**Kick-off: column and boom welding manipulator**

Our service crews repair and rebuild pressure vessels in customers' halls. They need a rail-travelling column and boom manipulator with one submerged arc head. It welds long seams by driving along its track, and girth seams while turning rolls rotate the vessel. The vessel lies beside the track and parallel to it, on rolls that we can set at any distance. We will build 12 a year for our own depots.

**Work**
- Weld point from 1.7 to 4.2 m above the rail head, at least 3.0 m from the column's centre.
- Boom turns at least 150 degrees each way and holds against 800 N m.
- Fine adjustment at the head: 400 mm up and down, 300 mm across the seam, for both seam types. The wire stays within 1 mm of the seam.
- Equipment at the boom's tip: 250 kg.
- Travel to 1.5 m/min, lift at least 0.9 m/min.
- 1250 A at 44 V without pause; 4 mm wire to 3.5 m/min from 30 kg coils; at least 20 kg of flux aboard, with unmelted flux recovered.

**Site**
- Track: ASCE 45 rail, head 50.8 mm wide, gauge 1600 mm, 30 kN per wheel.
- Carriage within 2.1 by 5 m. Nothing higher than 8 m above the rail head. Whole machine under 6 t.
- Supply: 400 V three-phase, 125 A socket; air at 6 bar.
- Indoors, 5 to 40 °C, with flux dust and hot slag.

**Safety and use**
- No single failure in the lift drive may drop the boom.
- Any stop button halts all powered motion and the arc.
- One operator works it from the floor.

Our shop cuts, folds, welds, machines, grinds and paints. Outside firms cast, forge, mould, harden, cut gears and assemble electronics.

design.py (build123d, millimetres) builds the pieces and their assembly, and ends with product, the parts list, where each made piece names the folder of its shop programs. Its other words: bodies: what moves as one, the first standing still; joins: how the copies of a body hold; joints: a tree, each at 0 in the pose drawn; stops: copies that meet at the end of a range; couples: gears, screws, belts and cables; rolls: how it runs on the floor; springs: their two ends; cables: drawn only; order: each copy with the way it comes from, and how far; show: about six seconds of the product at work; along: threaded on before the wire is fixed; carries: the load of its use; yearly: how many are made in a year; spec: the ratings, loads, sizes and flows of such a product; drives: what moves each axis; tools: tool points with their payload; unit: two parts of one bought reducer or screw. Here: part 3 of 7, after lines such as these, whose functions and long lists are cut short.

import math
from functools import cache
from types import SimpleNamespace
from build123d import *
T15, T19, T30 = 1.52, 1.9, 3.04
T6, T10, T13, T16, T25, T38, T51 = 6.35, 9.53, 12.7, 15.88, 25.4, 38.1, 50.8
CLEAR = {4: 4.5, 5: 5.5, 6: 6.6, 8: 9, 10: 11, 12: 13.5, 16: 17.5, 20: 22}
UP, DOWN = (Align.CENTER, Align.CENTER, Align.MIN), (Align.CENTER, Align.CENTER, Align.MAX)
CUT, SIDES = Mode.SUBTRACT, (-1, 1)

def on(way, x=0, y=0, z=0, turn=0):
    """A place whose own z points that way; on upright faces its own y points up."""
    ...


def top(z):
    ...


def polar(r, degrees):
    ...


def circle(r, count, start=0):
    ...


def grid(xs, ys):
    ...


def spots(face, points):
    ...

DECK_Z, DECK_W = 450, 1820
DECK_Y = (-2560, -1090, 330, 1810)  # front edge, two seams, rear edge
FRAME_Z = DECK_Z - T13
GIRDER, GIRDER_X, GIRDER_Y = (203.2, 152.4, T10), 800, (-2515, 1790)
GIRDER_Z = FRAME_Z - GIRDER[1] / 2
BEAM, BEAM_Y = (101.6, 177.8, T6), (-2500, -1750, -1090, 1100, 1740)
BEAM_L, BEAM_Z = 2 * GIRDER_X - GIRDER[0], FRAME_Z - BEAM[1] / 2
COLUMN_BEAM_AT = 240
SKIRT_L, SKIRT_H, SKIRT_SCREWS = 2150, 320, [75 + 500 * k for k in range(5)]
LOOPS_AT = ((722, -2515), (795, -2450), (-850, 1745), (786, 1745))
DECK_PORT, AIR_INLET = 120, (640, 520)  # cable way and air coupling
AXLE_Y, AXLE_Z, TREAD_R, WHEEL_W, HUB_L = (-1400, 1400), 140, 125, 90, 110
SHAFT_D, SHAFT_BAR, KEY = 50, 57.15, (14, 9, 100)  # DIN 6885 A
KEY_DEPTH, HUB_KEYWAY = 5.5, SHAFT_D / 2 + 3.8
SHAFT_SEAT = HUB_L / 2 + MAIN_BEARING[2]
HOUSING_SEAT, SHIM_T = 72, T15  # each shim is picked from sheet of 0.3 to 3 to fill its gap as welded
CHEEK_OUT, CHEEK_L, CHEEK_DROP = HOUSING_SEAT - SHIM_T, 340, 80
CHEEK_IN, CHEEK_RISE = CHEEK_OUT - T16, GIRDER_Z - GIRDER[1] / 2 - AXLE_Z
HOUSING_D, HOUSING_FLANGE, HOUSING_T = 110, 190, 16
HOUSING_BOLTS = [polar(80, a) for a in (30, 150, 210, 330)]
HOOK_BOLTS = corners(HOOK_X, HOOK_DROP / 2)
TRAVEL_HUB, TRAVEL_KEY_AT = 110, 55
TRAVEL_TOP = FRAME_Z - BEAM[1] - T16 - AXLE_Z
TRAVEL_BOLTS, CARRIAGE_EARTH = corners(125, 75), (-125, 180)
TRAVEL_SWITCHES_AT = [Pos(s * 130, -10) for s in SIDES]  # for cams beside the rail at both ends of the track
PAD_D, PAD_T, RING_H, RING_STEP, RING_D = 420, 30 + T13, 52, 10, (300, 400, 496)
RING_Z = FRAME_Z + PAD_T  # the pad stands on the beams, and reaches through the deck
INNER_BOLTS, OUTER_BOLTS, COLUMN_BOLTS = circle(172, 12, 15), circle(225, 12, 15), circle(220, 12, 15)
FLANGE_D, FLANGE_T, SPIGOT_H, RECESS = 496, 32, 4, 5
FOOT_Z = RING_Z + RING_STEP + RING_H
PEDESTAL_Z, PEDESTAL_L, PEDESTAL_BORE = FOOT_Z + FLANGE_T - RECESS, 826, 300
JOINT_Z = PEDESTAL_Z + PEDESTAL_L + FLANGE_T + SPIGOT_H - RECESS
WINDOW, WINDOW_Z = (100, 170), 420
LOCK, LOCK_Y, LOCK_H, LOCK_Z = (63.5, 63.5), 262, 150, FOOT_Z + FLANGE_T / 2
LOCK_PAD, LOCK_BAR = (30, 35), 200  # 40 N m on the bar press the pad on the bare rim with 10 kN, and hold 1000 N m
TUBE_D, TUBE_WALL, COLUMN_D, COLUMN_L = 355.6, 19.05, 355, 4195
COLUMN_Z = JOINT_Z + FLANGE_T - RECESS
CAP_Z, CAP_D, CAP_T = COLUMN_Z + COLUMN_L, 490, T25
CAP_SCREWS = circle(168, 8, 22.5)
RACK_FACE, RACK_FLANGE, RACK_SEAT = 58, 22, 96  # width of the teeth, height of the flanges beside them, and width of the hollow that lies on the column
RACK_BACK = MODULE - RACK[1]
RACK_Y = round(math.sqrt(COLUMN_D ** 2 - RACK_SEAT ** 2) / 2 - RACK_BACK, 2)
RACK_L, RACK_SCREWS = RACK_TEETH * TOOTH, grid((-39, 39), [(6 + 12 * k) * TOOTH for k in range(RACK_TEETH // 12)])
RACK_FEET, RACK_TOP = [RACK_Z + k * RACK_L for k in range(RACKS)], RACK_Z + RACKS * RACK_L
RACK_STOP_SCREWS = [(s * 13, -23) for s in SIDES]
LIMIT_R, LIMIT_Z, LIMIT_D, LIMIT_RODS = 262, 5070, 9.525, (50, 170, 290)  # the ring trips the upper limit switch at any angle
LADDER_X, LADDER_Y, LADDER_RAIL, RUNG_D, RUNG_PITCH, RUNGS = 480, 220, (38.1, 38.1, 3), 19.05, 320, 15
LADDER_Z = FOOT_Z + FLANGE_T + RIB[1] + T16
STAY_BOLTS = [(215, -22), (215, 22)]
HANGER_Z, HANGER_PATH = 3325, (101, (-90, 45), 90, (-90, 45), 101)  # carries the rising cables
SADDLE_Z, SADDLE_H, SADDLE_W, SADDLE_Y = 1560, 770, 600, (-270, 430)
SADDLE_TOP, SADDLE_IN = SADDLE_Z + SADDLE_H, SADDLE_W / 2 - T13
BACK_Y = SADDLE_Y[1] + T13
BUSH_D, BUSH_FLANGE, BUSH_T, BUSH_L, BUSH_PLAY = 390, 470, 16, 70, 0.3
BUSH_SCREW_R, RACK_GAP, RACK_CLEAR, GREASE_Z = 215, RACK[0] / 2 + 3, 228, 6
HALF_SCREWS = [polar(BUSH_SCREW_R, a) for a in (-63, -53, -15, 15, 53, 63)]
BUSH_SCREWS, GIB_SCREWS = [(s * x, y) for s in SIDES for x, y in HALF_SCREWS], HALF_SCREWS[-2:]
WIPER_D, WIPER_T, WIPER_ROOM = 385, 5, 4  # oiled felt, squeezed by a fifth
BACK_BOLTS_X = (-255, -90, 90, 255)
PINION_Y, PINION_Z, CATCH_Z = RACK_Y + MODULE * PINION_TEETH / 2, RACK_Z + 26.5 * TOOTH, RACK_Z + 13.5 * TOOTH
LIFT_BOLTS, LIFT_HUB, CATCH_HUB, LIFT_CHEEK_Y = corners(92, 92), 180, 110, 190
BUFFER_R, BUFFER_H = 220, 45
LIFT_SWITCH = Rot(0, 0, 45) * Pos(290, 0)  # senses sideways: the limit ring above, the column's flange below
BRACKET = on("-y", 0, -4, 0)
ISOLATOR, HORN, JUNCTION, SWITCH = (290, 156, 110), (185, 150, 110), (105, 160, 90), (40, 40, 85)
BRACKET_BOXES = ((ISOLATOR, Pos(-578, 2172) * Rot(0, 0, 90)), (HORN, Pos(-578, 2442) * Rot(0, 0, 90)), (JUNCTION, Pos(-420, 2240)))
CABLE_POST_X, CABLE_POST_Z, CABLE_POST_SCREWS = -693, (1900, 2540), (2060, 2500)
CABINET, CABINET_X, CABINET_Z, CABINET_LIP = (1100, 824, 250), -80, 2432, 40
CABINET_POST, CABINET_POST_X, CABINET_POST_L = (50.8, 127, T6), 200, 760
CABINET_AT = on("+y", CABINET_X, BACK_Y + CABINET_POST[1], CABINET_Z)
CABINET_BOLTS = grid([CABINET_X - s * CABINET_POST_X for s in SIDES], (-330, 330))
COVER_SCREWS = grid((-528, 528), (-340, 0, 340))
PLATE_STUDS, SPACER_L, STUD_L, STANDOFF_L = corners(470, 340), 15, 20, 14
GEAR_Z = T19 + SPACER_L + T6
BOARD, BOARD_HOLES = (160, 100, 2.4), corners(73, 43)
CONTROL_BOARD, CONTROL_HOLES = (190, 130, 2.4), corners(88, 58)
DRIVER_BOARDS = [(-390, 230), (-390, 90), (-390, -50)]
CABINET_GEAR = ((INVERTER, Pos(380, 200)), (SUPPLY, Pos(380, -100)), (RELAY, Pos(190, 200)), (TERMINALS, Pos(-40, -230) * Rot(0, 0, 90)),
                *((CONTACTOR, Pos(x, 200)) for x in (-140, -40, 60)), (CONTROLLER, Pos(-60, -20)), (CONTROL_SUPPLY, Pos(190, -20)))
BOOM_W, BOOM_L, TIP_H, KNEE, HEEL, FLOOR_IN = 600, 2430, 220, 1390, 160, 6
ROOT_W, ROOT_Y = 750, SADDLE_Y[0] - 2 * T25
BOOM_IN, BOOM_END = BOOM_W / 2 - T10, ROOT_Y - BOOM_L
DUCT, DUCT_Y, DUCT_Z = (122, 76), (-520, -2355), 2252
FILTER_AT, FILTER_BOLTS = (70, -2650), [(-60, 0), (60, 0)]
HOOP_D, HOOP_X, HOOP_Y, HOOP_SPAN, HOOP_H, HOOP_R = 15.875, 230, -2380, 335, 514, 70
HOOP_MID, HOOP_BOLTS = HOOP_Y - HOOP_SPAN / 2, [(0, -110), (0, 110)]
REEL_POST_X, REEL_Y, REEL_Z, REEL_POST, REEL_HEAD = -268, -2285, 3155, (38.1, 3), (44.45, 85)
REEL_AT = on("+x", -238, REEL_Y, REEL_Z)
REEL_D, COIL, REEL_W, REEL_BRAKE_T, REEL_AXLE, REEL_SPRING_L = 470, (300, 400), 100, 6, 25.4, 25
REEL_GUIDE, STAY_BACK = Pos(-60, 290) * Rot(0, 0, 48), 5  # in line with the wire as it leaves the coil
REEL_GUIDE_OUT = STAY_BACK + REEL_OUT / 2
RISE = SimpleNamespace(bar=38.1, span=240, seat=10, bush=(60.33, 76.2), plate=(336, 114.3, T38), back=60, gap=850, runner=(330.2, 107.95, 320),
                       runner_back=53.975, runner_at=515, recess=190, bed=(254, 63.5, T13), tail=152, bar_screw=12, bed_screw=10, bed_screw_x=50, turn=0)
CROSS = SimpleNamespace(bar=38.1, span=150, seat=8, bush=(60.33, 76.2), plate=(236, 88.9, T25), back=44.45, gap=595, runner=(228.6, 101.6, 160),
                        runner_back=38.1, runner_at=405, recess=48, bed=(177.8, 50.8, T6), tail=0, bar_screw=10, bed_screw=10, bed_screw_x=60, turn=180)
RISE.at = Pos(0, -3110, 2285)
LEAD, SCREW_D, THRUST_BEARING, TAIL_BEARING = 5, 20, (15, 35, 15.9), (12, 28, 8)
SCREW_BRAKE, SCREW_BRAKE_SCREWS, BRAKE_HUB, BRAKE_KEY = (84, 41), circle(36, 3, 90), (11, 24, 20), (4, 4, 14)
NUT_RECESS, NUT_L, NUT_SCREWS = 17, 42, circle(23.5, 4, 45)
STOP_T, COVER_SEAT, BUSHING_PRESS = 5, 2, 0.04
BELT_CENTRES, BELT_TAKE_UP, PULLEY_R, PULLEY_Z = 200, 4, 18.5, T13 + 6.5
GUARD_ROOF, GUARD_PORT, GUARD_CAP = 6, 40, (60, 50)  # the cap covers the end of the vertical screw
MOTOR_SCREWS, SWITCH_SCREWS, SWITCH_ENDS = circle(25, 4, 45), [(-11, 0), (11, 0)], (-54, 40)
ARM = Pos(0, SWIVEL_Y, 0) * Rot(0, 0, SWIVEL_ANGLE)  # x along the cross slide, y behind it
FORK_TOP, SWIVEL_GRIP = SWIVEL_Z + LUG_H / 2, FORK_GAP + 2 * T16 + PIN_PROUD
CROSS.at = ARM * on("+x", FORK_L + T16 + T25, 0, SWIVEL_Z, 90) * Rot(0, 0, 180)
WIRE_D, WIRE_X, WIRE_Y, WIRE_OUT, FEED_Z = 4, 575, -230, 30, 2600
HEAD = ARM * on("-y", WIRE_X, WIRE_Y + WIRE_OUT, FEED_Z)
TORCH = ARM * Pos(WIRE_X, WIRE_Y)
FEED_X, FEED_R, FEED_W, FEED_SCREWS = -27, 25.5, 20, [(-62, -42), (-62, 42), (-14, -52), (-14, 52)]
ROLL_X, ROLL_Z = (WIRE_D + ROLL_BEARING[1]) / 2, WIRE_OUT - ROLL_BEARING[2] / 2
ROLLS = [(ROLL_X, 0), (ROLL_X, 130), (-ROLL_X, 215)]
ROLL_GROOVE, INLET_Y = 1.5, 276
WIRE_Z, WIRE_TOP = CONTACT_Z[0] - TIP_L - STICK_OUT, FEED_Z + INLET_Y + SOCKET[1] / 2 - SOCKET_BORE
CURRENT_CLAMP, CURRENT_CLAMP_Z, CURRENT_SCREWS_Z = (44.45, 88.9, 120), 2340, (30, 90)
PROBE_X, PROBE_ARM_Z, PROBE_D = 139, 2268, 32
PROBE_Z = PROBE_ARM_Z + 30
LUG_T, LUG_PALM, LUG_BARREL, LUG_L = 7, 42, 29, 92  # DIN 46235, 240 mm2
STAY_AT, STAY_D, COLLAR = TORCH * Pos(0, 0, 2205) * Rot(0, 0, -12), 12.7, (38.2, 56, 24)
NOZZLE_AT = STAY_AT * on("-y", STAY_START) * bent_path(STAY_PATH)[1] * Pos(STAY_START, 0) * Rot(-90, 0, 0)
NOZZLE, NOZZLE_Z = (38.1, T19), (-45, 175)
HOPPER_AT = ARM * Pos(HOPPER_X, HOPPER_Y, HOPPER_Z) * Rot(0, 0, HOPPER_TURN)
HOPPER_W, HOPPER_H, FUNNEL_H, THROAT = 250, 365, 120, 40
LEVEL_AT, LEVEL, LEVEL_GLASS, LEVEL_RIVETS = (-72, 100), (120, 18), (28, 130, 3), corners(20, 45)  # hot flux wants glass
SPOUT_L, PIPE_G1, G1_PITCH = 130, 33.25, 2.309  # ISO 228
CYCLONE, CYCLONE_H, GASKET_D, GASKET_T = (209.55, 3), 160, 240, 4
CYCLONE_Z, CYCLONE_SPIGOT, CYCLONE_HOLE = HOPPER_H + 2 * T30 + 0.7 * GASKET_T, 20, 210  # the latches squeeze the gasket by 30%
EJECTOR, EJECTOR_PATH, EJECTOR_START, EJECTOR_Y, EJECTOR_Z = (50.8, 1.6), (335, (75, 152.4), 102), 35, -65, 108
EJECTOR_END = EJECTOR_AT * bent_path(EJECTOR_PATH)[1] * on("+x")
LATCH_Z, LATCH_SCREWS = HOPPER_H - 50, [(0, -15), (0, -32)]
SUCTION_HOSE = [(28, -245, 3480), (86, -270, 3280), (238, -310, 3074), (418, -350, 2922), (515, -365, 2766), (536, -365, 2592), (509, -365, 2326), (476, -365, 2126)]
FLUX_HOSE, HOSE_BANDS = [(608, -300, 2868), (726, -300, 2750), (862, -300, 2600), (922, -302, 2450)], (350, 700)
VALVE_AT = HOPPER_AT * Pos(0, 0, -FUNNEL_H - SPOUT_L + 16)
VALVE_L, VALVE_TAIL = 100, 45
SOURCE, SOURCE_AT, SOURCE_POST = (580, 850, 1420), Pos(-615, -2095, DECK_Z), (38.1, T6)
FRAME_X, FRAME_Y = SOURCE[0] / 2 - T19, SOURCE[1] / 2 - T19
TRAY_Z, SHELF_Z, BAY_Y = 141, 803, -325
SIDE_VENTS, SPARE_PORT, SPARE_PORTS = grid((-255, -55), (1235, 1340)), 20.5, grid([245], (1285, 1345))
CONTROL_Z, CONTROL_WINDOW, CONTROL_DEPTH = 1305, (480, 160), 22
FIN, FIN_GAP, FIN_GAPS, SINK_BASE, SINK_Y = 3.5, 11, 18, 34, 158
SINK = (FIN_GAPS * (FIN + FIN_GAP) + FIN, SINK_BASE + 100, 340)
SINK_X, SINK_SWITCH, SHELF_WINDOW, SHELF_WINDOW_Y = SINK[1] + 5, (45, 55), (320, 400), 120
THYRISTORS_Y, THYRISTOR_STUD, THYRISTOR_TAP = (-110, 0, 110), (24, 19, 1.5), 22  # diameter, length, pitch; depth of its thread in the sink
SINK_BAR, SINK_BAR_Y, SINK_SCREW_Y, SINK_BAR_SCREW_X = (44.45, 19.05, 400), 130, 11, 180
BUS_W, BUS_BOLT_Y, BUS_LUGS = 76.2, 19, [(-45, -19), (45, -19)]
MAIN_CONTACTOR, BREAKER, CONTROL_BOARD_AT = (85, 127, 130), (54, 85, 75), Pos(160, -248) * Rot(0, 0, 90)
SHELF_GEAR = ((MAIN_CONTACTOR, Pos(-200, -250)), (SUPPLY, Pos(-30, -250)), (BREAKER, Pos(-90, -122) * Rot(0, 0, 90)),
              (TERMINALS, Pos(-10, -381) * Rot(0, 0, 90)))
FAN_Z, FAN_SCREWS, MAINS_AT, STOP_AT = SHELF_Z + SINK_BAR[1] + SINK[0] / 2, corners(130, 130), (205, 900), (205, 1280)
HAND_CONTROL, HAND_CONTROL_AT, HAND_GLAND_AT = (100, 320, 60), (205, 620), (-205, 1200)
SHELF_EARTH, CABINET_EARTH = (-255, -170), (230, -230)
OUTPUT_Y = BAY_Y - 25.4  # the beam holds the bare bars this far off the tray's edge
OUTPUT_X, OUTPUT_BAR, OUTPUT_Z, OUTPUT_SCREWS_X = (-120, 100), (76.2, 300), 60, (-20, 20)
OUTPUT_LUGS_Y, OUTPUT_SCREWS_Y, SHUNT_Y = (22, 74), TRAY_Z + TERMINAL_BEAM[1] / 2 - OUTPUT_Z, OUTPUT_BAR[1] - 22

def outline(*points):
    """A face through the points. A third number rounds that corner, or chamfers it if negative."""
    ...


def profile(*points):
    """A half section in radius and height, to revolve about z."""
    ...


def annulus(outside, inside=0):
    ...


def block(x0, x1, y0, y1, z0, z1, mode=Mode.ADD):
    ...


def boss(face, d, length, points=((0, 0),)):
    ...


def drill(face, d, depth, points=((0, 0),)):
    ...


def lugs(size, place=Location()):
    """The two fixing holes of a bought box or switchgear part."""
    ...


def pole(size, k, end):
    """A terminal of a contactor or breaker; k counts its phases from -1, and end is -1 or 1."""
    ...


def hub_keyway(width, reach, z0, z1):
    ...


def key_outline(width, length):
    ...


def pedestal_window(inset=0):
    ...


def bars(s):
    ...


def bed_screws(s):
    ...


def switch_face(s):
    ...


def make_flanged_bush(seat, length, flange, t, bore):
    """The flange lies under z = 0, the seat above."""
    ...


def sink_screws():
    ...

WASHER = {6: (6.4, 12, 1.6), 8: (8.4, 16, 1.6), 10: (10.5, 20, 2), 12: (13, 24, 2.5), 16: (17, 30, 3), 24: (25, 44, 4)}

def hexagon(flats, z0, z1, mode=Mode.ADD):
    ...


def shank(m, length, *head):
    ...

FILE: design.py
# Bought units

def make_slew_ring(outer):
    with BuildPart() as p:
        if outer:
            extrude(annulus(RING_D[2], RING_D[1]), RING_H)
            drill(top(RING_H), 20, RING_H, OUTER_BOLTS)
            boss(on("-y", 0, 2 - RING_D[2] / 2, RING_H / 2), 8, 11)  # grease nipple
        else:
            extrude(annulus(RING_D[1] - 0.2, RING_D[0]), RING_H)
            drill(top(RING_H), CLEAR[20], RING_H, INNER_BOLTS)
            drill(top(RING_H), 33, 21, INNER_BOLTS)
    return p.part


def finned_motor(face, d, length):
    """An induction motor with its brake under the fan cowl, and its terminal box."""
    boss(face, d - 20, length - 10)
    boss(face, d, 14)
    extrude(face * Pos(0, 0, 0.62 * length) * annulus(d), 0.38 * length)
    for k in range(18):
        extrude(face * Rot(0, 0, 20 * k) * Pos(0, 0, 14) * outline((d / 2 - 14, -2), (d / 2 - 2, -2), (d / 2 - 2, 2), (d / 2 - 14, 2)), 0.62 * length - 14)
    extrude(face * Pos(0, 0, 30) * outline((d / 2 - 16, -42), (d / 2 + 36, -42, 6), (d / 2 + 36, 42, 6), (d / 2 - 16, 42)), 90)


def make_travel_gearmotor():
    """About its hollow shaft, which runs along x."""
    with BuildPart() as p:
        extrude(Plane.YZ * outline((-100, -100, 50), (130, -100, 20), (130, TRAVEL_TOP - 14), (-100, TRAVEL_TOP - 14)), TRAVEL_HUB - 15, both=True)
        block(-145, 145, -100, 100, TRAVEL_TOP - 14, TRAVEL_TOP)
        block(-80, 80, 130, 250, -95, 60)
        finned_motor(on("+x", 80, 195, -25), 140, 270)
        drill(on("+x", TRAVEL_HUB), 72.2, 2 * TRAVEL_HUB)
        drill(top(TRAVEL_TOP), CLEAR[12], 14, TRAVEL_BOLTS)
    return p.part


def make_hollow_shaft(length):
    with BuildPart() as p:
        extrude(annulus(72, SHAFT_D - 0.02), length)
        hub_keyway(KEY[0], HUB_KEYWAY, 0, length)
    return p.part


def make_lift_gearmotor():
    """From its mounting face; z points away from the saddle."""
    with BuildPart() as p:
        extrude(outline((-120, -120, 30), (120, -120, 30), (120, 120, 30), (-120, 120, 30)), LIFT_HUB + 20)
        boss(on("+x", -135, 100, 100), 84, 270)
        extrude(Pos(0, 0, LIFT_HUB + 20) * outline((-90, -90, 20), (90, -90, 20), (90, 130, 20), (-90, 130, 20)), 150)
        finned_motor(top(LIFT_HUB + 170) * Rot(0, 0, 180), 152, 300)
        drill(on("-z"), 72.2, LIFT_HUB + 2)
        drill(on("-z"), 16, 36, LIFT_BOLTS)
    return p.part


def make_safety_brake():
    """From its mounting face. When its hollow shaft turns too fast, flyweights lock it to a damped ring, and the switch opens."""
    with BuildPart() as p:
        extrude(outline((-115, -115, 23), (115, -115, 23), (115, 115, 23), (-115, 115, 23)), 42)
        boss(top(42), 200, CATCH_HUB - 30)
        block(-20, 20, -20, 50, CATCH_HUB + 12, CATCH_HUB + 42)
        drill(on("-z"), 72.2, CATCH_HUB + 2)
        drill(on("-z"), 16, 36, LIFT_BOLTS)
    return p.part


@cache
def make_buffer(d, height, m, stud):
    with BuildPart() as p:
        shank(m, stud, (d / 2, 0), (d / 2, height, d / 8), (0, height))
    return p.part


def make_tommy_screw():
    with BuildPart() as p:
        revolve(profile((0, 0), (7.5, 0, -1), (7.5, 8), (10, 10), (10, 90), (14, 90), (14, 125, -2), (0, 125)), Axis.Z)
        boss(on("+x", -LOCK_BAR / 2, 0, 108), 14, LOCK_BAR)
    return p.part


def make_clamp_lever():
    with BuildPart() as p:
        shank(10, 40, (9, 0), (9, 42, -2), (0, 42))
        extrude(Plane.XZ * outline((0, 26), (80, 42, 3), (80, 52, 3), (0, 40)), 6, both=True)
    return p.part


@cache
def make_star_knob(length):
    with BuildPart() as p:
        shank(10, length, (9, 0), (9, 12), (23, 16), (23, 28, -3), (0, 28))
        drill(top(28), 14, 16, circle(25, 6))
    return p.part


@cache
def make_box(size, kind="plain"):
    """A housing or a piece of switchgear on two fixing lugs."""
    w, h, d = size
    with BuildPart() as p:
        extrude(outline((-w / 2, -h / 2, 5), (w / 2, -h / 2, 5), (w / 2, h / 2, 5), (-w / 2, h / 2, 5)), d - 15)
        inset = {"contactor": h / 4, "terminals": 2}.get(kind, 2)
        extrude(Pos(0, 0, d - 15) * outline((2 - w / 2, inset - h / 2, 4), (w / 2 - 2, inset - h / 2, 4), (w / 2 - 2, h / 2 - inset, 4), (2 - w / 2, h / 2 - inset, 4)), 15)
        block(-10, 10, -h / 2 - 16, h / 2 + 16, 0, 4)
        drill(top(4), CLEAR[5], 4, lugs(size))
        if kind == "switch":
            boss(top(d), 34, 8)
            boss(top(d), 40, 22, [(0, -60)])  # emergency stop
            extrude(Pos(0, 0, d + 8) * key_outline(12, 44), 16)
        if kind == "gauge":
            boss(top(d), 63, 24)
            boss(on("+x", w / 2, 0, d / 2), 38, 40)
        if kind == "contactor":
            drill(top(d - 15), round(w / 7), 5, [pole(size, k, end) for k in (-1, 0, 1) for end in SIDES])
        if kind == "terminals":
            drill(top(d), 7, 5, grid((-15, 15), range(-190, 200, 20)))
    return p.part


def make_hand_control():
    """From the middle of its back; the lead leaves at its foot."""
    w, h, d = HAND_CONTROL
    with BuildPart() as p:
        extrude(outline((-w / 2, -h / 2, 12), (w / 2, -h / 2, 12), (w / 2, h / 2, 12), (-w / 2, h / 2, 12)), d)
        boss(top(d), 24, 14, [(0, 128)])
        boss(top(d + 14), 40, 14, [(0, 128)])
        boss(top(d), 26, 18, grid((-24, 24), [82]))
        boss(top(d), 24, 5, grid((-24, 24), range(-132, 50, 34)))
        boss(on("-y", 0, -h / 2, d / 2), 26, 30)
    return p.part


@cache
def make_panel_unit(neck, head, height, body, grip=0):
    """A lamp, button or knob: a head on the panel, and a threaded neck and body behind it."""
    with BuildPart() as p:
        revolve(profile((0, -body), (neck / 2 - 1.5, -body), (neck / 2 - 1.5, -12), (neck / 2, -12), (neck / 2, 0), (head / 2, 0), (head / 2, height, -1.5), (0, height)), Axis.Z)
        if grip:
            revolve(profile((0, height), (grip / 2 - 3, height), (grip / 2, height + 8), (grip / 2, height + 22, 3), (0, height + 22)), Axis.Z)
    return p.part


@cache
def make_meter():
    with BuildPart() as p:
        shank(40, 30)
        extrude(outline((-32, -26, 3), (32, -26, 3), (32, 26, 3), (-32, 26, 3)), 12)
        block(-27, 27, -8, 21, 10, 12, CUT)
    return p.part


@cache
def make_gland(thread, cable):
    with BuildPart() as p:
        shank(thread, 12, (thread / 2 + 2, 0), (thread / 2 + 2, 36, 6), (0, 36))
        hexagon(thread + 6, 0, 8)
        drill(top(36), cable, 48)
    return p.part


@cache
def make_slide_switch():
    """Its cable enters at the tail; it senses the runner through its underside, at the nose."""
    tail, nose = SWITCH_ENDS
    with BuildPart() as p:
        extrude(outline((-20, tail, 4), (20, tail, 4), (20, nose, 4), (-20, nose, 4)), 42)
        drill(top(42), CLEAR[5], 42, SWITCH_SCREWS)
        drill(top(42), 10, 26, SWITCH_SCREWS)
    return p.part


def make_air_filter():
    with BuildPart() as p:
        extrude(key_outline(30, 146).rotate(Axis.Z, 90), 5)
        revolve(profile((0, 0), (46, 0), (46, 130, -3), (41, 130), (41, 255), (47, 255), (47, 275), (20, 300), (20, 325, -4), (0, 325)), Axis.Z)
        drill(top(5), CLEAR[8], 5, FILTER_BOLTS)
    return p.part


def make_ball_screw(s):
    """The vertical one has a keyed stub at its tail, for the brake."""
    end = s.gap + s.plate[2]
    shoulder, tip = end - THRUST_BEARING[2], end + PULLEY_Z + 28
    with BuildPart() as p:
        revolve(profile((0, -TAIL_BEARING[2]), (6, -TAIL_BEARING[2], -0.5), (6, 0), (8, 0), (8, 3), (SCREW_D / 2, 3), (SCREW_D / 2, shoulder), (7.5, shoulder),
                        (7.5, end + 9), (6, end + 9), (6, tip, -0.5), (0, tip)), Axis.Z)
        block(5.5, 7, -5, 5, tip - 14, tip, CUT)
        if s is RISE:
            boss(on("-z"), BRAKE_HUB[0], s.plate[2] + BRAKE_HUB[2])
            extrude(brake_key_seat() * key_outline(*BRAKE_KEY[::2]), BRAKE_KEY[1], mode=CUT)
    return p.part


def brake_key_seat():
    return on("+x", BRAKE_HUB[0] / 2 - 2.5, 0, -RISE.plate[2] - BRAKE_HUB[2] / 2)


def make_screw_brake(hub):
    """From its mounting face. Springs clamp a disc that slides on the hub; the coil lifts them."""
    (d, length), (bore, outside, width) = SCREW_BRAKE, BRAKE_HUB
    with BuildPart() as p:
        if hub:
            extrude(top(1) * annulus(outside, bore - 0.02), width - 1)
            hub_keyway(BRAKE_KEY[0], bore / 2 + 1.8, 0, width)
        else:
            revolve(profile((outside / 2 + 0.1, 0), (d / 2, 0), (d / 2, length, -2), (0, length), (0, width + 4), (outside / 2 + 0.1, width + 4)), Axis.Z)
            drill(top(length), CLEAR[4], length, SCREW_BRAKE_SCREWS)
            drill(top(length), 8, 5, SCREW_BRAKE_SCREWS)
    return p.part


@cache
def make_ball_nut():
    with BuildPart() as p:
        revolve(profile((SCREW_D / 2 + 0.05, -NUT_L), (18, -NUT_L, -0.5), (18, 0), (29, 0), (29, 10), (SCREW_D / 2 + 0.05, 10)), Axis.Z)
        drill(top(10), CLEAR[6], 10, NUT_SCREWS)
    return p.part


def cover_length(s):
    return COVER_SEAT + s.runner_at + s.recess


def make_spiral_cover(s):
    length, turns = cover_length(s), 10
    steps = [(24 - k, length * (k + end) / turns) for k in range(turns) for end in (0, 1)]
    with BuildPart() as p:
        revolve(profile(*steps, (steps[-1][0] - 1.5, length), (steps[0][0] - 2.5, 0)), Axis.Z)
    return p.part


@cache
def make_slide_motor(shaft):
    """From its mounting face: planetary gearbox, motor, brake and tachometer."""
    with BuildPart() as p:
        if shaft:
            revolve(profile((0, -30), (6, -30), (6, PULLEY_Z + 28, -0.5), (0, PULLEY_Z + 28)), Axis.Z)
            block(5.5, 7, -5, 5, PULLEY_Z + 14, PULLEY_Z + 28, CUT)
        else:
            revolve(profile((0, -30), (6.05, -30), (6.05, 3), (16, 3, -0.5), (16, 0), (31, 0), (31, -80), (28, -80), (28, -88), (31.5, -88), (31.5, -235, -2), (26, -235),
                            (26, -295, -3), (0, -295)), Axis.Z)
            block(-50, -20, -25, 25, -250, -185)
            drill(top(0), 5, 12, MOTOR_SCREWS)
    return p.part


@cache
def make_pulley():
    with BuildPart() as p:
        revolve(profile((6, 0), (22, 0), (22, 1.5), (PULLEY_R, 1.5), (PULLEY_R, 18), (22, 18), (22, 19.5), (14, 19.5), (14, 28), (6, 28)), Axis.Z)
        drill(on("+x", 14, 0, 24), 4, 14)
    return p.part


@cache
def make_belt():
    with BuildPart() as p:
        with BuildSketch():
            with Locations((-BELT_CENTRES / 2, 0)):
                SlotCenterToCenter(BELT_CENTRES, 2 * PULLEY_R + 4.8)
                SlotCenterToCenter(BELT_CENTRES, 2 * PULLEY_R, mode=CUT)
        extrude(amount=15)
    return p.part


def make_feed_motor(shaft):
    """About its output shaft, from its mounting face."""
    roll = T16 + WIRE_OUT - FEED_W / 2
    with BuildPart() as p:
        if shaft:
            revolve(profile((0, -40), (14, -40), (14, roll), (10, roll), (10, roll + FEED_W - 0.5, -0.5), (0, roll + FEED_W - 0.5)), Axis.Z)
            extrude(Plane.YZ.offset(6.5) * Pos(0, roll + FEED_W / 2) * key_outline(6, 16), 6, mode=CUT)
            drill(top(roll + FEED_W - 0.5), 6, 18)
        else:
            extrude(outline((-102, -112, 25), (50, -112, 25), (50, 70, 25), (-102, 70, 10)), -92)
            boss(on("+y", -58, 70, -46), 88, 135)
            drill(top(0), 28.2, 40)
            drill(top(0), 8, 20, [(x - FEED_X, y) for x, y in FEED_SCREWS])
    return p.part


@cache
def make_cable_lug():
    half = LUG_PALM / 2
    with BuildPart() as p:
        extrude(outline((-half, 19, 15), (half, 19, 15), (half, -30), (12, -54), (-12, -54), (-half, -30)), LUG_T)
        boss(on("+y", 0, -LUG_L, LUG_BARREL / 2 + 0.5), LUG_BARREL, 44)
        drill(top(LUG_T), 13, LUG_T)
    return p.part


def make_seam_probe():
    """Its finger runs on the work, level with the wire's end."""
    with BuildPart() as p:
        revolve(profile((0, 15), (10, 15), (10, 0), (PROBE_D / 2, 0, -1), (PROBE_D / 2, -190, -4), (3, -190), (3, WIRE_Z - PROBE_Z, 2), (0, WIRE_Z - PROBE_Z)), Axis.Z)
    return p.part


def make_flux_valve(plug):
    """From the top of its G1 socket; the plug turns about x."""
    stem = on("+x", -14, 0, -VALVE_L / 2)
    with BuildPart() as p:
        if plug:
            boss(stem, 28, 48)
            block(28, 34, -9, 9, -VALVE_L / 2 - 70, -VALVE_L / 2)
            drill(top(0), 20, VALVE_L / 2 + 16)
        else:
            revolve(profile((PIPE_G1 / 2, 0), (22, 0), (22, -22), (27, -28), (27, 28 - VALVE_L), (20, 20 - VALVE_L), (20, -VALVE_L), (12.7, -VALVE_L),
                            (12.7, -VALVE_L - VALVE_TAIL, -1), (10, -VALVE_L - VALVE_TAIL), (10, -19), (PIPE_G1 / 2, -19)), Axis.Z)
            drill(stem * Pos(0, 0, 48), 28.2, 48.1)
            block(10, 34, -15, -9, -VALVE_L / 2 - 23, -VALVE_L / 2 - 17)
            block(10, 34, 17, 23, 9 - VALVE_L / 2, 15 - VALVE_L / 2)
    return p.part


def make_air_valve():
    with BuildPart() as p:
        shank(12, 12, (9, 0), (9, 20), (12, 22), (12, 52), (9, 54), (9, 66), (4.5, 66), (4.5, 90), (0, 90))
        block(8, 22, -5, 5, 25, 75)
        drill(top(90), 5, 102)
    return p.part


def hose_rings(path, stations):
    """Square cuts through a hose: (distance along the path, diameter)."""
    places = [(path.position_at(at / path.length), path.tangent_at(at / path.length), d) for at, d in stations]
    return [Plane(point, Vector(0, 1, 0).cross(way), way) * annulus(d) for point, way, d in places]


def hose_path(start, points, end=None):
    """In the arm's frame: straight off the first fitting, through the points, and straight onto the last."""
    a = ARM.inverse() * start
    first, out = (a * Pos(0, 0, 40)).position, (a * Pos(0, 0, 1)).position - a.position
    edges = [Edge.make_line(a.position, first)]
    if end is None:
        return Wire([*edges, Edge.make_spline([first, *map(Vector, points)], [out, (Vector(points[-1]) - Vector(points[-2])).normalized()])])
    b = ARM.inverse() * end
    last, way = (b * Pos(0, 0, 40)).position, b.position - (b * Pos(0, 0, 1)).position
    return Wire([*edges, Edge.make_spline([first, *map(Vector, points), last], [out, way]), Edge.make_line(last, b.position)])


def make_suction_hose():
    path, cuff, rib = hose_path(EJECTOR_END * Pos(0, 0, -36), SUCTION_HOSE), EJECTOR[0], 13
    ribs = range(int((path.length - 50) / rib))
    with BuildPart() as p:
        loft(hose_rings(path, [(0, cuff + 6), (40, cuff + 6)] + [(50 + rib * k, 68 if k == ribs[-1] else 47 if k % 2 else 58) for k in ribs]), ruled=True)
        loft(hose_rings(path, [(0, cuff), (38, cuff)] + [(50 + rib * k, 42) for k in ribs if k % 4 == 0 or k == ribs[-1]]), ruled=True, mode=CUT)
    return p.part


def flux_path():
    return hose_path(VALVE_AT * on("-z", z=38 - VALVE_L - VALVE_TAIL), FLUX_HOSE, NOZZLE_AT * Pos(0, 0, NOZZLE_Z[1] - 36))


def on_flux_hose(at):
    path = flux_path()
    return Plane(path.position_at(at / path.length), z_dir=path.tangent_at(at / path.length))


def make_flux_hose():
    with BuildPart() as p:
        sweep(on_flux_hose(0) * annulus(NOZZLE[0] - 2 * NOZZLE[1], 25.4), flux_path())
    return p.part


def make_level_glass():
    with BuildPart() as p:
        Box(*LEVEL_GLASS, align=UP)
    return p.part


def make_hose_clip(d):
    with BuildPart() as p:
        extrude(annulus(d + 1.6, d), 12)
        block(d / 2 + 0.4, d / 2 + 10, -14, 14, 0, 12)
    return p.part


def make_filter_bag():
    neck, cloth = CYCLONE[0] / 2 - 0.2, 2
    rows = [(0, neck + cloth, 0, 0), (35, 132, -20, 9), (70, 138, -22, 12), (100, 108, 12, 13), (140, 96, 28, 12), (175, 72, 38, 9), (200, 34, 44, 4)]  # height, radius, lean, folds

    def section(z, r, lean, fold, inset):
        if not fold:
            return Pos(0, 0, z) * annulus(2 * (r - inset))
        waves = [polar(r - inset + fold * math.sin(math.radians(105 * k + 2.2 * z)), 15 * k) for k in range(24)]
        return Pos(lean, 0, z) * Face(Wire(Edge.make_spline([Vector(*q) for q in waves], periodic=True)))

    with BuildPart() as p:
        loft([section(*row, 0) for row in rows], ruled=True)
        loft([section(*rows[0], cloth), *(section(*row, 2 * cloth) for row in rows[1:-1]), section(rows[-1][0] - cloth, *rows[-1][1:], 2 * cloth)], ruled=True, mode=CUT)
        extrude(annulus(2 * (neck + cloth), 2 * neck), -20)
    return p.part


@cache
def make_latch():
    """Its hook reaches over the cyclone's flange."""
    rise, reach = CYCLONE_Z - LATCH_Z, (HOPPER_W - GASKET_D) / 2 + 7
    with BuildPart() as p:
        block(-11, 11, -42, 26, 0, 2)
        block(-11, 11, -6, 6, 2, 14)
        block(-3, 3, 0, rise + 3, 10, 13)
        block(-8, 8, rise, rise + 3, -reach, 13)
        drill(top(2), CLEAR[5], 2, LATCH_SCREWS)
    return p.part


def make_wound_core(limbs, pitch, coil, height, bolts):
    """The main transformer or the choke: laminated yokes, windings and two feet."""
    half, (x, y) = (limbs - 1) * pitch / 2, bolts[-1]
    with BuildPart() as p:
        for s in SIDES:
            block(s * x - 22, s * x + 22, -y - 22, y + 22, 0, 20)
        for z in (20, height - 80):
            block(-x - 22, x + 22, -55, 55, z, z + 80)
        for k in range(limbs):
            extrude(Pos(k * pitch - half, 0, 100) * key_outline(coil, 2 * y + 20), height - 180)
        drill(on("-z"), 12, 20, bolts)
    return p.part


@cache
def make_thyristor():
    with BuildPart() as p:
        shank(*THYRISTOR_STUD[:2], (18, 0), (18, 45, -3), (7, 45), (7, 60), (0, 60))
        hexagon(41, 0, 11)
    return p.part


@cache
def make_thermal_switch():
    with BuildPart() as p:
        shank(5, 6, (8, 0), (8, 14, -1), (0, 14))
        hexagon(17, 0, 4)
    return p.part


def make_fan():
    with BuildPart() as p:
        extrude(outline((-145, -145, 12), (145, -145, 12), (145, 145, 12), (-145, 145, 12)), 12)
        boss(top(0), 280, 85)
        drill(top(85), 268, 85)
        boss(top(5), 95, 75)
        for k in range(5):
            extrude(Rot(0, 0, 72 * k) * Pos(0, 0, 42) * Rot(25, 0, 0) * outline((40, -20), (126, -42, 10), (126, 42, 10), (40, 20)), 2)
        for k in range(2):
            extrude(Rot(0, 0, 90 * k) * outline((-138, -6), (138, -6), (138, 6), (-138, 6)), 8)
        drill(on("-z"), 6, 12, FAN_SCREWS)
    return p.part


def make_shunt():
    with BuildPart() as p:
        block(-30, 30, -22, 22, 0, 16)
        for z in (1, 7, 13):
            block(-28, 28, 22, 100, z, z + 2)
        block(-30, 30, 100, 144, 0, 16)
        drill(top(16), CLEAR[12], 16, [(0, 0), (0, 122)])
    return p.part


@cache
def make_earth_stud():
    with BuildPart() as p:
        shank(6, 8, (4, 0), (4, 26, -0.8), (0, 26))
        hexagon(13, 0, 6)
        hexagon(13, 10, 16)
    return p.part


def make_air_coupling():
    """A straight connector on a threaded foot: the works' air plugs in at +x, and the hose leaves at -x."""
    with BuildPart() as p:
        shank(12, 14)
        hexagon(27, 0, 30)
        boss(on("+x", -40, 0, 17), 10, 40)
        boss(on("+x", 0, 0, 17), 23, 55)
        drill(on("+x", 55, 0, 17), 7, 95)
    return p.part


def make_cable_bushing(hole):
    return make_flanged_bush(hole, T13, hole + 8, 2, hole - 6)


def barb(hole, wall):
    """The outside of a skirt that snaps into a hole, from its tip up to the face of the wall."""
    r = hole / 2
    return (r - 0.5, -wall - 3), (r + 0.4, -wall - 0.6), (r - 0.1, -wall), (r - 0.1, 0)


def make_dome_cap():
    (d, height), bore = GUARD_CAP, GUARD_PORT / 2 - 1.5
    with BuildPart() as p:
        revolve(profile((bore, -GUARD_ROOF - 3), *barb(GUARD_PORT, GUARD_ROOF), (d / 2, 0), (d / 2, height, 24), (0, height), (0, height - 2), (bore, height - 2, 16)), Axis.Z)
    return p.part


def make_blanking_plug():
    bore = SPARE_PORT / 2 - 1.2
    with BuildPart() as p:
        revolve(profile((0, 1.5), (bore, 1.5), (bore, -T19 - 3), *barb(SPARE_PORT, T19), (14, 0), (14, 3, 2), (0, 3)), Axis.Z)
    return p.part


def make_edge_strip():
    """Lines the pedestal's window."""
    window = on("+x", z=WINDOW_Z)
    with BuildPart() as p:
        extrude(annulus(TUBE_D + 6, TUBE_D - 2 * TUBE_WALL - 6), PEDESTAL_L)
        extrude(window * pedestal_window(), TUBE_D, mode=Mode.INTERSECT)
        extrude(window * pedestal_window(3), TUBE_D, mode=CUT)
    return p.part


def make_mains_plug():
    """IEC 60309, five poles, 125 A; the cable enters at z = 0."""
    with BuildPart() as p:
        revolve(profile((0, 0), (30, 0, -3), (30, 45), (50, 90), (50, 190), (65, 190, -3), (65, 225, -3), (41, 225), (41, 295), (37, 295), (37, 225), (0, 225)), Axis.Z)
        boss(top(225), 10, 55, circle(21, 5))
    return p.part


def make_work_clamp():
    """Lies on its side; the cables are bolted on at x = 0."""
    with BuildPart() as p:
        extrude(outline((0, -30, 8), (70, -30), (70, -55, 8), (180, -55, 8), (180, -30), (100, -30, 8), (100, 30, 8), (180, 30), (180, 55, 8), (70, 55, 8), (70, 30), (0, 30, 8)), 32)
        boss(on("+y", 160, -10, 16), 16, 130)
        boss(on("+x", 115, 112, 16), 9, 90)
    return p.part


@cache
def make_eye_bolt():
    with BuildPart() as p:
        shank(20, 30, (20, 0), (18, 14), (0, 14))
        with Locations(on("-y", z=38)):
            Torus(28, 8)
    return p.part


# Where the pieces stand

BOGIES = [(s * GIRDER_X, y) for y in AXLE_Y for s in SIDES]
BOGIE_ENDS = [on("-y" if y < 0 else "+y", x, y + math.copysign(CHEEK_L / 2, y), AXLE_Z) for x, y in BOGIES]
BOGIE_BACKS = [on("+y" if y < 0 else "-y", x, y - math.copysign(CHEEK_L / 2, y), AXLE_Z) for x, y in BOGIES]
HUBS = [on("-x", x, y, AXLE_Z, 180) if x < 0 else on("+x", x, y, AXLE_Z) for x, y in BOGIES] + [on("+x", 0, PINION_Y, z) for z in (PINION_Z, CATCH_Z)]
SEATS = [hub * on(way, z=s * HOUSING_SEAT, turn=90 * (k > 3)) for k, hub in enumerate(HUBS) for way, s in (("-z", -1), ("+z", 1))]
SHIM_SEATS = [on("+x", x, y, AXLE_Z) for x, y in BOGIES] + [hub * Rot(0, 0, 90) for hub in HUBS[4:]]
TRAVEL_SWITCHES = [on("+x", CHEEK_OUT - GIRDER_X, AXLE_Y[0], AXLE_Z) * place for place in TRAVEL_SWITCHES_AT]
CARRIAGE_STUD = Pos(0, AXLE_Y[0], AXLE_Z + TRAVEL_TOP) * on("-z", *CARRIAGE_EARTH)
PEDESTAL_AT = top(PEDESTAL_Z) * Rot(0, 0, 30)
SADDLE_ENDS = [on("-z", z=SADDLE_Z, turn=180), top(SADDLE_TOP)]
BUSH_HALVES = [end * Rot(0, 0, turn) for end in SADDLE_ENDS for turn in (0, 180)]
GIB_SEATS = [end * Pos(s * x, y, BUSH_T + T30 + T10) for end in SADDLE_ENDS for s in SIDES for x, y in GIB_SCREWS]
SAFETY_BRAKE = on("-x", -SADDLE_W / 2, PINION_Y, CATCH_Z)

GEAR, COVER = CABINET_AT * top(GEAR_Z), CABINET_AT * top(CABINET[2])
CABINET_FLOOR = CABINET_AT * on("-y", 0, -CABINET[1] / 2, CABINET[2] / 2)
ROOT, TIP = on("-y", 0, ROOT_Y, SADDLE_Z + SADDLE_H / 2), on("-y", 0, BOOM_END - T16, SADDLE_TOP - TIP_H / 2)
DUCT_AT, FILTER = on("-x", -BOOM_W / 2, DUCT_Y[0], DUCT_Z), on("-z", *FILTER_AT, SADDLE_TOP - TIP_H + FLOOR_IN)
HOOP_FEET, REEL_FOOT = [Pos(s * HOOP_X, HOOP_MID, SADDLE_TOP) for s in SIDES], Pos(REEL_POST_X, REEL_Y, SADDLE_TOP)
REEL_CORE = REEL_AT * top(REEL_BRAKE_T + T30)
SOCKETS = [(REEL_AT * top(-STAY_BACK) * REEL_GUIDE, REEL_GUIDE_OUT), (HEAD * Pos(0, INLET_Y), WIRE_OUT)]
SCREW_TAIL = RISE.at * on("-z", z=-T38)
SLIDES = (RISE, CROSS)
DRIVE_ENDS = [s.at * top(s.gap + s.plate[2]) * Rot(0, 0, s.turn) for s in SLIDES]
MOTORS = [end * Pos(-BELT_CENTRES, 0) for end in DRIVE_ENDS]
SLIDE_SWITCHES = [s.at * top(z) * switch_face(s) * Rot(0, 0, turn) for s in SLIDES for z, turn in ((-s.plate[2], 0), (s.gap, 180))]
FEED_AXIS, ROLL_SEATS = HEAD * Pos(FEED_X, 0), spots(HEAD * top(ROLL_Z), ROLLS)
CLAMP_AT = TORCH * top(CURRENT_CLAMP_Z)
TORCH_LUGS = [CLAMP_AT * on("-x", -CURRENT_CLAMP[0] / 2, 31, z, -60) for z in CURRENT_SCREWS_Z]
SWIVEL_END = ARM * on("-z", z=FORK_TOP + T16 - SWIVEL_GRIP)
COLLARS = [STAY_AT, NOZZLE_AT * Rot(0, 0, 180)]
LEVEL_FACE, CYCLONE_AT = HOPPER_AT * on("-y", LEVEL_AT[0], -HOPPER_W / 2, LEVEL_AT[1]), HOPPER_AT * top(CYCLONE_Z)
LATCHES = [HOPPER_AT * Rot(0, 0, turn) * on("+x", HOPPER_W / 2, -20, LATCH_Z) for turn in (0, 180)]
TRAY, SHELF = SOURCE_AT * top(TRAY_Z), SOURCE_AT * top(SHELF_Z)
FRONT, BACK = SOURCE_AT * on("-y", 0, -FRAME_Y), SOURCE_AT * on("+y", 0, FRAME_Y)
SOURCE_SIDES = [SOURCE_AT * on("-x", -FRAME_X), SOURCE_AT * on("+x", FRAME_X)]
PANELS = [(side, "full", FRAME_Y) for side in SOURCE_SIDES] + [(BACK, "full", FRAME_X)] + [(FRONT, kind, FRAME_X) for kind in ("lower", "upper", "fascia")]
CONTROLS = FRONT * Pos(0, CONTROL_Z, -CONTROL_DEPTH)
OUTPUTS = [SOURCE_AT * on("-y", x, OUTPUT_Y, OUTPUT_Z) for x in OUTPUT_X]
OUTPUT_LUGS = [bar * Pos(0, y, T13) * Rot(0, 0, 60) for bar in OUTPUTS for y in OUTPUT_LUGS_Y]
SHUNT = OUTPUTS[1] * Pos(0, SHUNT_Y, T13)
PLUG, WORK_CLAMP = on("-y", -1480, -2950, 65), on("+z", 60, -2330, DECK_Z, 200)
SKIRTS = [on("-x", -GIRDER_X - GIRDER[0] / 2, GIRDER_Y[0] + k * SKIRT_L, FRAME_Z) for k in (1, 2)]
SINK_BARS = [SHELF * Pos(0, SINK_Y + s * SINK_BAR_Y) for s in SIDES]
SINK_SEATS = [q for bar in SINK_BARS for q in spots(bar * on("-z"), sink_screws())]
SINK_BAR_SEATS = [bar * Pos(s * SINK_BAR_SCREW_X, 0, SINK_BAR[1]) for bar in SINK_BARS for s in SIDES]
SINKS = [SOURCE_AT * on(way, s * SINK_X, SINK_Y, FAN_Z, 90) for way, s in (("-y", -1), ("+y", 1))]
BUS = SOURCE_AT * Pos(0, SINK_Y - SINK[2] / 2, FAN_Z + SINK[0] / 2)
CHOKE_LUGS = [BUS * Pos(x, y, T13) * Rot(0, 0, math.copysign(90, x)) for x, y in BUS_LUGS]
HAND_CONTROL_SEAT, HAND_GLAND = BACK * Pos(*HAND_CONTROL_AT, T19), BACK * Pos(*HAND_GLAND_AT, T19)
BOARDS = spots(GEAR * top(STANDOFF_L - T6), DRIVER_BOARDS) + [SHELF * top(STANDOFF_L - T6) * CONTROL_BOARD_AT]
BOARD_SEATS = [q for board in BOARDS[:3] for q in spots(board, BOARD_HOLES)] + spots(BOARDS[3], CONTROL_HOLES)


def pair(face, t):
    """A plate of that thickness, and its copy turned over about y."""
    return [face, face * top(t) * Rot(0, 180, 0)]


def bar_screws(s):
    sunk = s.plate[2] - s.bar_screw - 1
    return spots(s.at * on("-z", z=-sunk), bars(s)) + spots(s.at * top(s.gap + sunk), bars(s))


def bed_screw_places(s):
    return [q for z in (-s.plate[2] / 2, s.gap + s.plate[2] / 2) for q in spots(s.at * on("+y", 0, s.back + s.bed[2], z), bed_screws(s))]


def stop_rings(s):
    return [q for z in (0, s.gap - STOP_T) for q in spots(s.at * top(z), bars(s))]


def bushings(s):
    return [q for z in (0, s.runner[2] - s.bush[1]) for q in spots(s.at * top(s.runner_at + z), bars(s))]


def nut_seat(s):
    return s.at * top(s.runner_at + s.runner[2] - NUT_RECESS)


PLACES = {
    # Carriage
    "Girder": [on("+y", s * GIRDER_X, GIRDER_Y[0], GIRDER_Z) for s in SIDES],
    "Cross beam": [on("+x", -BEAM_L / 2, y, BEAM_Z) for y in BEAM_Y],
    "Column beam": [on("+x", -BEAM_L / 2, s * COLUMN_BEAM_AT, GIRDER_Z) for s in SIDES],
    "Trimmer": [on("+y", s * COLUMN_BEAM_AT, GIRDER[0] / 2 - COLUMN_BEAM_AT, GIRDER_Z) for s in SIDES],
    "Girder cap": [on("-y", -GIRDER_X, GIRDER_Y[0], GIRDER_Z)],
    "Earth block": [on("-y", 20 - GIRDER_X, GIRDER_Y[0] - T6, GIRDER_Z - 35)],
    "Front deck": [Pos(0, DECK_Y[0], FRAME_Z)],
    "Middle deck": [Pos(0, DECK_Y[1], FRAME_Z)],
    "Rear deck": [Pos(0, DECK_Y[2], FRAME_Z)],
    "Skirt": SKIRTS,
    "Skirt screw": [skirt * Pos(x, -GIRDER[1] / 2, T6) for skirt in SKIRTS for x in SKIRT_SCREWS],
    "Air coupling": [Pos(*AIR_INLET, DECK_Z)],
    "Deck bushing": [SOURCE_AT * on("-z")],
    "Deck loop": [on("+y", x, y, DECK_Z, 90) for x, y in LOOPS_AT],
    "Wheel cheek": [on("+x", x + k, y, AXLE_Z) for x, y in BOGIES for k in (-CHEEK_OUT, CHEEK_IN)],
    "Bogie plate": [face * Pos(0, 0, -T16) for face in BOGIE_ENDS + BOGIE_BACKS],
    "Torque plate": [Pos(0, AXLE_Y[0], AXLE_Z + TRAVEL_TOP)],
    "Slew pad": [top(FRAME_Z)],
    "Lock block": [Pos(0, LOCK_Y + LOCK[1] / 2, DECK_Z)],
    "Rail hook": [q for face in BOGIE_BACKS for q in pair(face, T16)],
    "Hook washer": [q for face in BOGIE_BACKS for q in spots(face * top(T16), HOOK_BOLTS)],
    "Hook bolt": [q for face in BOGIE_BACKS for q in spots(face * top(T16 + WASHER[16][2]), HOOK_BOLTS)],
    "Track buffer": BOGIE_ENDS,
    "Travel gearmotor": [Pos(0, AXLE_Y[0], AXLE_Z)],
    "Travel bolt": spots(on("-z", 0, AXLE_Y[0], AXLE_Z + TRAVEL_TOP - 14), TRAVEL_BOLTS),
    "Travel switch": TRAVEL_SWITCHES,
    "Travel switch screw": [q for switch in TRAVEL_SWITCHES for q in spots(switch * top(4), lugs(SWITCH))],
    "Slew inner ring": [top(RING_Z)],
    "Inner ring bolt": spots(top(RING_Z + RING_H - 21), INNER_BOLTS),
    # Wheelsets, and both pinions in the same bearings
    "Bearing housing": SEATS,
    "Housing shim": [seat * top(z) for seat in SHIM_SEATS for z in (-HOUSING_SEAT, CHEEK_OUT)],
    "Housing bolt": [q for seat in SEATS for q in spots(seat * top(HOUSING_T), HOUSING_BOLTS)],
    "Main outer ring": [seat * top(HUB_L / 2 - HOUSING_SEAT) for seat in SEATS],
    "Main inner ring": [seat * top(HUB_L / 2 - HOUSING_SEAT) for seat in SEATS],
    "Guide wheel": HUBS[0:4:2],
    "Floating wheel": HUBS[1:4:2],
    "Drive axle": HUBS[:2],
    "Idle axle": HUBS[2:4],
    "Pinion shaft": HUBS[4:],
    "Pinion": HUBS[4:],
    "Hub key": [hub * on("+x", SHAFT_D / 2 - KEY_DEPTH) for hub in HUBS],
    "Drive key": [HUBS[k] * on("+x", SHAFT_D / 2 - KEY_DEPTH, 0, z - TRAVEL_KEY_AT) for ks, z in (((0, 1), TRAVEL_HUB - GIRDER_X), ((4, 5), -SADDLE_W / 2)) for k in ks],
    "End washer": [hub * top(SHAFT_SEAT) for hub in HUBS],
    "End lock washer": [hub * top(SHAFT_SEAT + T10) for hub in HUBS],
    "End bolt": [hub * top(SHAFT_SEAT + T10 + 3.4) for hub in HUBS],
    "Travel output": [on("+x", -TRAVEL_HUB, AXLE_Y[0], AXLE_Z)],
    "Lift output": [on("+x", -SADDLE_W / 2 - LIFT_HUB, PINION_Y, PINION_Z)],
    "Safety brake hub": [on("+x", -SADDLE_W / 2 - CATCH_HUB, PINION_Y, CATCH_Z)],
    "Lock pad": [on("-y", 0, FLANGE_D / 2 + LOCK_PAD[1], LOCK_Z)],
    "Lock screw": [on("+y", 0, FLANGE_D / 2 + LOCK_PAD[1], LOCK_Z)],
    # Pedestal, column and ladder
    "Slew outer ring": [top(RING_Z + RING_STEP)],
    "Foot flange": [top(FOOT_Z)],
    "Outer ring bolt": spots(top(FOOT_Z + FLANGE_T), OUTER_BOLTS),
    "Pedestal tube": [PEDESTAL_AT],
    "Edge strip": [PEDESTAL_AT],
    "Pedestal flange": [top(JOINT_Z)],
    "Pedestal rib": [Rot(0, 0, 60 * k) * on("-y", TUBE_D / 2, T13 / 2, FOOT_Z + FLANGE_T) for k in range(6)],
    "Stop lug": [on("+z", z=FOOT_Z + FLANGE_T, turn=-90)],
    "Ladder lug": [top(LADDER_Z - T16)],
    "Column flange": [top(JOINT_Z)],
    "Rack foot": [top(JOINT_Z + FLANGE_T)],
    "Column bolt": spots(top(JOINT_Z + FLANGE_T), COLUMN_BOLTS),
    "Column": [top(COLUMN_Z)],
    "Rack": [Pos(0, RACK_Y, z) for z in RACK_FEET],
    "Rack screw": [q for z in RACK_FEET for q in spots(on("+y", 0, RACK_Y + RACK_BACK + RACK_FLANGE, z), RACK_SCREWS)],
    "Rack stop": [top(RACK_TOP)],
    "Rack stop screw": spots(Pos(0, RACK_Y, RACK_TOP + T25), RACK_STOP_SCREWS),
    "Lift buffer": spots(top(JOINT_Z + FLANGE_T), circle(BUFFER_R, 2)),
    "Column cap": [top(CAP_Z)],
    "Cap screw": spots(top(CAP_Z + CAP_T), CAP_SCREWS),
    "Lifting eye": [on("-y", 0, T25 / 2, CAP_Z + CAP_T)],
    "Limit rod": [Rot(0, 0, a) * on("+y", LIMIT_R - 70, 0, CAP_Z + CAP_T + LIMIT_D / 2, 180) for a in LIMIT_RODS],
    "Limit ring": [Pos(0, -LIMIT_R, LIMIT_Z)],
    "Ladder rail": [Pos(LADDER_X, s * LADDER_Y, LADDER_Z + T13) for s in SIDES],
    "Rung": [on("+y", LADDER_X, LADDER_RAIL[1] / 2 - LADDER_Y, CAP_Z - RUNG_PITCH * (k + 0.5)) for k in range(RUNGS)],
    "Cable hanger": [on("+z", LADDER_X, LADDER_Y + LADDER_RAIL[1] / 2, HANGER_Z, 90)],
    "Ladder stay": [top(LADDER_Z), top(CAP_Z + CAP_T)],
    "Stay bolt": [q for z in (LADDER_Z, CAP_Z + CAP_T) for q in spots(top(z + T13), STAY_BOLTS)],
    # Saddle, lift drive and safety brake
    "Saddle end": SADDLE_ENDS,
    "Saddle drive side": [on("+x", -SADDLE_W / 2, 0, SADDLE_Z)],
    "Saddle side": [on("+x", SADDLE_IN, 0, SADDLE_Z)],
    "Saddle front": [ROOT * top(-2 * T25)],
    "Lift cheek": [on("+x", x, PINION_Y, PINION_Z) for x in (-CHEEK_OUT, CHEEK_IN)],
    "Switch bracket": [BRACKET],
    "Guide bush": BUSH_HALVES,
    "Grease nipple": [half * on("+x", BUSH_FLANGE / 2, 0, GREASE_Z) for half in BUSH_HALVES],
    "Wiper": [end * top(BUSH_T - WIPER_ROOM) for end in SADDLE_ENDS],
    "Wiper ring": [end * top(BUSH_T) for end in SADDLE_ENDS],
    "Bush screw": [end * Pos(s * x, y, BUSH_T + T30) for end in SADDLE_ENDS for s in SIDES for x, y in HALF_SCREWS[:-2]],
    "Key gib": [q for end in SADDLE_ENDS for q in pair(end * top(BUSH_T + T30), T10)],
    "Gib screw": [seat * top(WASHER[8][2]) for seat in GIB_SEATS],
    "Lift switch": [end * LIFT_SWITCH for end in SADDLE_ENDS],
    "Lift switch screw": [q for end in SADDLE_ENDS for q in spots(end * top(4), lugs(SWITCH, LIFT_SWITCH))],
    "Lift gearmotor": [on("-x", -SADDLE_W / 2, PINION_Y, PINION_Z)],
    "Safety brake": [SAFETY_BRAKE],
    "Lift bolt": [q for hub in HUBS[4:] for q in spots(hub * top(-SADDLE_IN), LIFT_BOLTS)],
    "Saddle back": [on("+y", 0, SADDLE_Y[1], SADDLE_Z)],
    "Back bolt": spots(on("+y", 0, BACK_Y, SADDLE_Z), grid(BACK_BOLTS_X, (T38 / 2, SADDLE_H - T38 / 2))),
    "Cable post": [BRACKET * Pos(CABLE_POST_X, 0, T6)],
    "Cable post screw": spots(BRACKET * top(T6 + 9.525), [(CABLE_POST_X, z) for z in CABLE_POST_SCREWS]),
    "Isolator": [BRACKET * top(T6) * BRACKET_BOXES[0][1]],
    "Warning horn": [BRACKET * top(T6) * BRACKET_BOXES[1][1]],
    "Junction box": [BRACKET * top(T6) * BRACKET_BOXES[2][1]],
    "Bracket screw": [q for size, place in BRACKET_BOXES for q in spots(BRACKET * top(T6 + 4), lugs(size, place))],
    # Control cabinet
    "Cabinet post": [Pos(s * CABINET_POST_X, BACK_Y + CABINET_POST[1] / 2, CABINET_Z) for s in SIDES],
    "Cabinet shell": [CABINET_AT],
    "Cabinet roof": [CABINET_AT * on("+y", 0, CABINET[1] / 2, CABINET[2] / 2)],
    "Cabinet floor": [CABINET_FLOOR],
    "Cover nut": spots(CABINET_AT * on("-z", z=CABINET[2] - T19), COVER_SCREWS),
    "Cabinet cover": [COVER],
    "Cover screw": spots(COVER * top(T19), COVER_SCREWS),
    "Plate stud": spots(CABINET_AT * top(T19), PLATE_STUDS),
    "Mounting plate": [GEAR * top(-T6)],
    "Plate nut": spots(GEAR * top(WASHER[8][2]), PLATE_STUDS),
    "Flat washer": GIB_SEATS + spots(CABINET_AT * top(T19), CABINET_BOLTS) + spots(GEAR, PLATE_STUDS),
    "Cabinet bolt": spots(CABINET_AT * top(T19 + WASHER[8][2]), CABINET_BOLTS),
    "Travel inverter": [GEAR * CABINET_GEAR[0][1]],
    "Drive supply": [GEAR * CABINET_GEAR[1][1]],
    "Safety relay": [GEAR * CABINET_GEAR[2][1]],
    "Terminal row": [GEAR * CABINET_GEAR[3][1], SHELF * SHELF_GEAR[3][1]],
    "Drive contactor": [GEAR * place for _, place in CABINET_GEAR[4:7]],
    "Controller": [GEAR * CABINET_GEAR[7][1]],
    "Control supply": [GEAR * CABINET_GEAR[8][1]],
    "Gear screw": [q for size, place in CABINET_GEAR for q in spots(GEAR * top(4), lugs(size, place))],
    "Earth stud": [GEAR * Pos(*CABINET_EARTH), SHELF * Pos(*SHELF_EARTH), CARRIAGE_STUD],
    "Board standoff": [seat * top(-STANDOFF_L) for seat in BOARD_SEATS],
    "Driver board": BOARDS[:3],
    "Board screw": [seat * top(BOARD[2]) for seat in BOARD_SEATS],
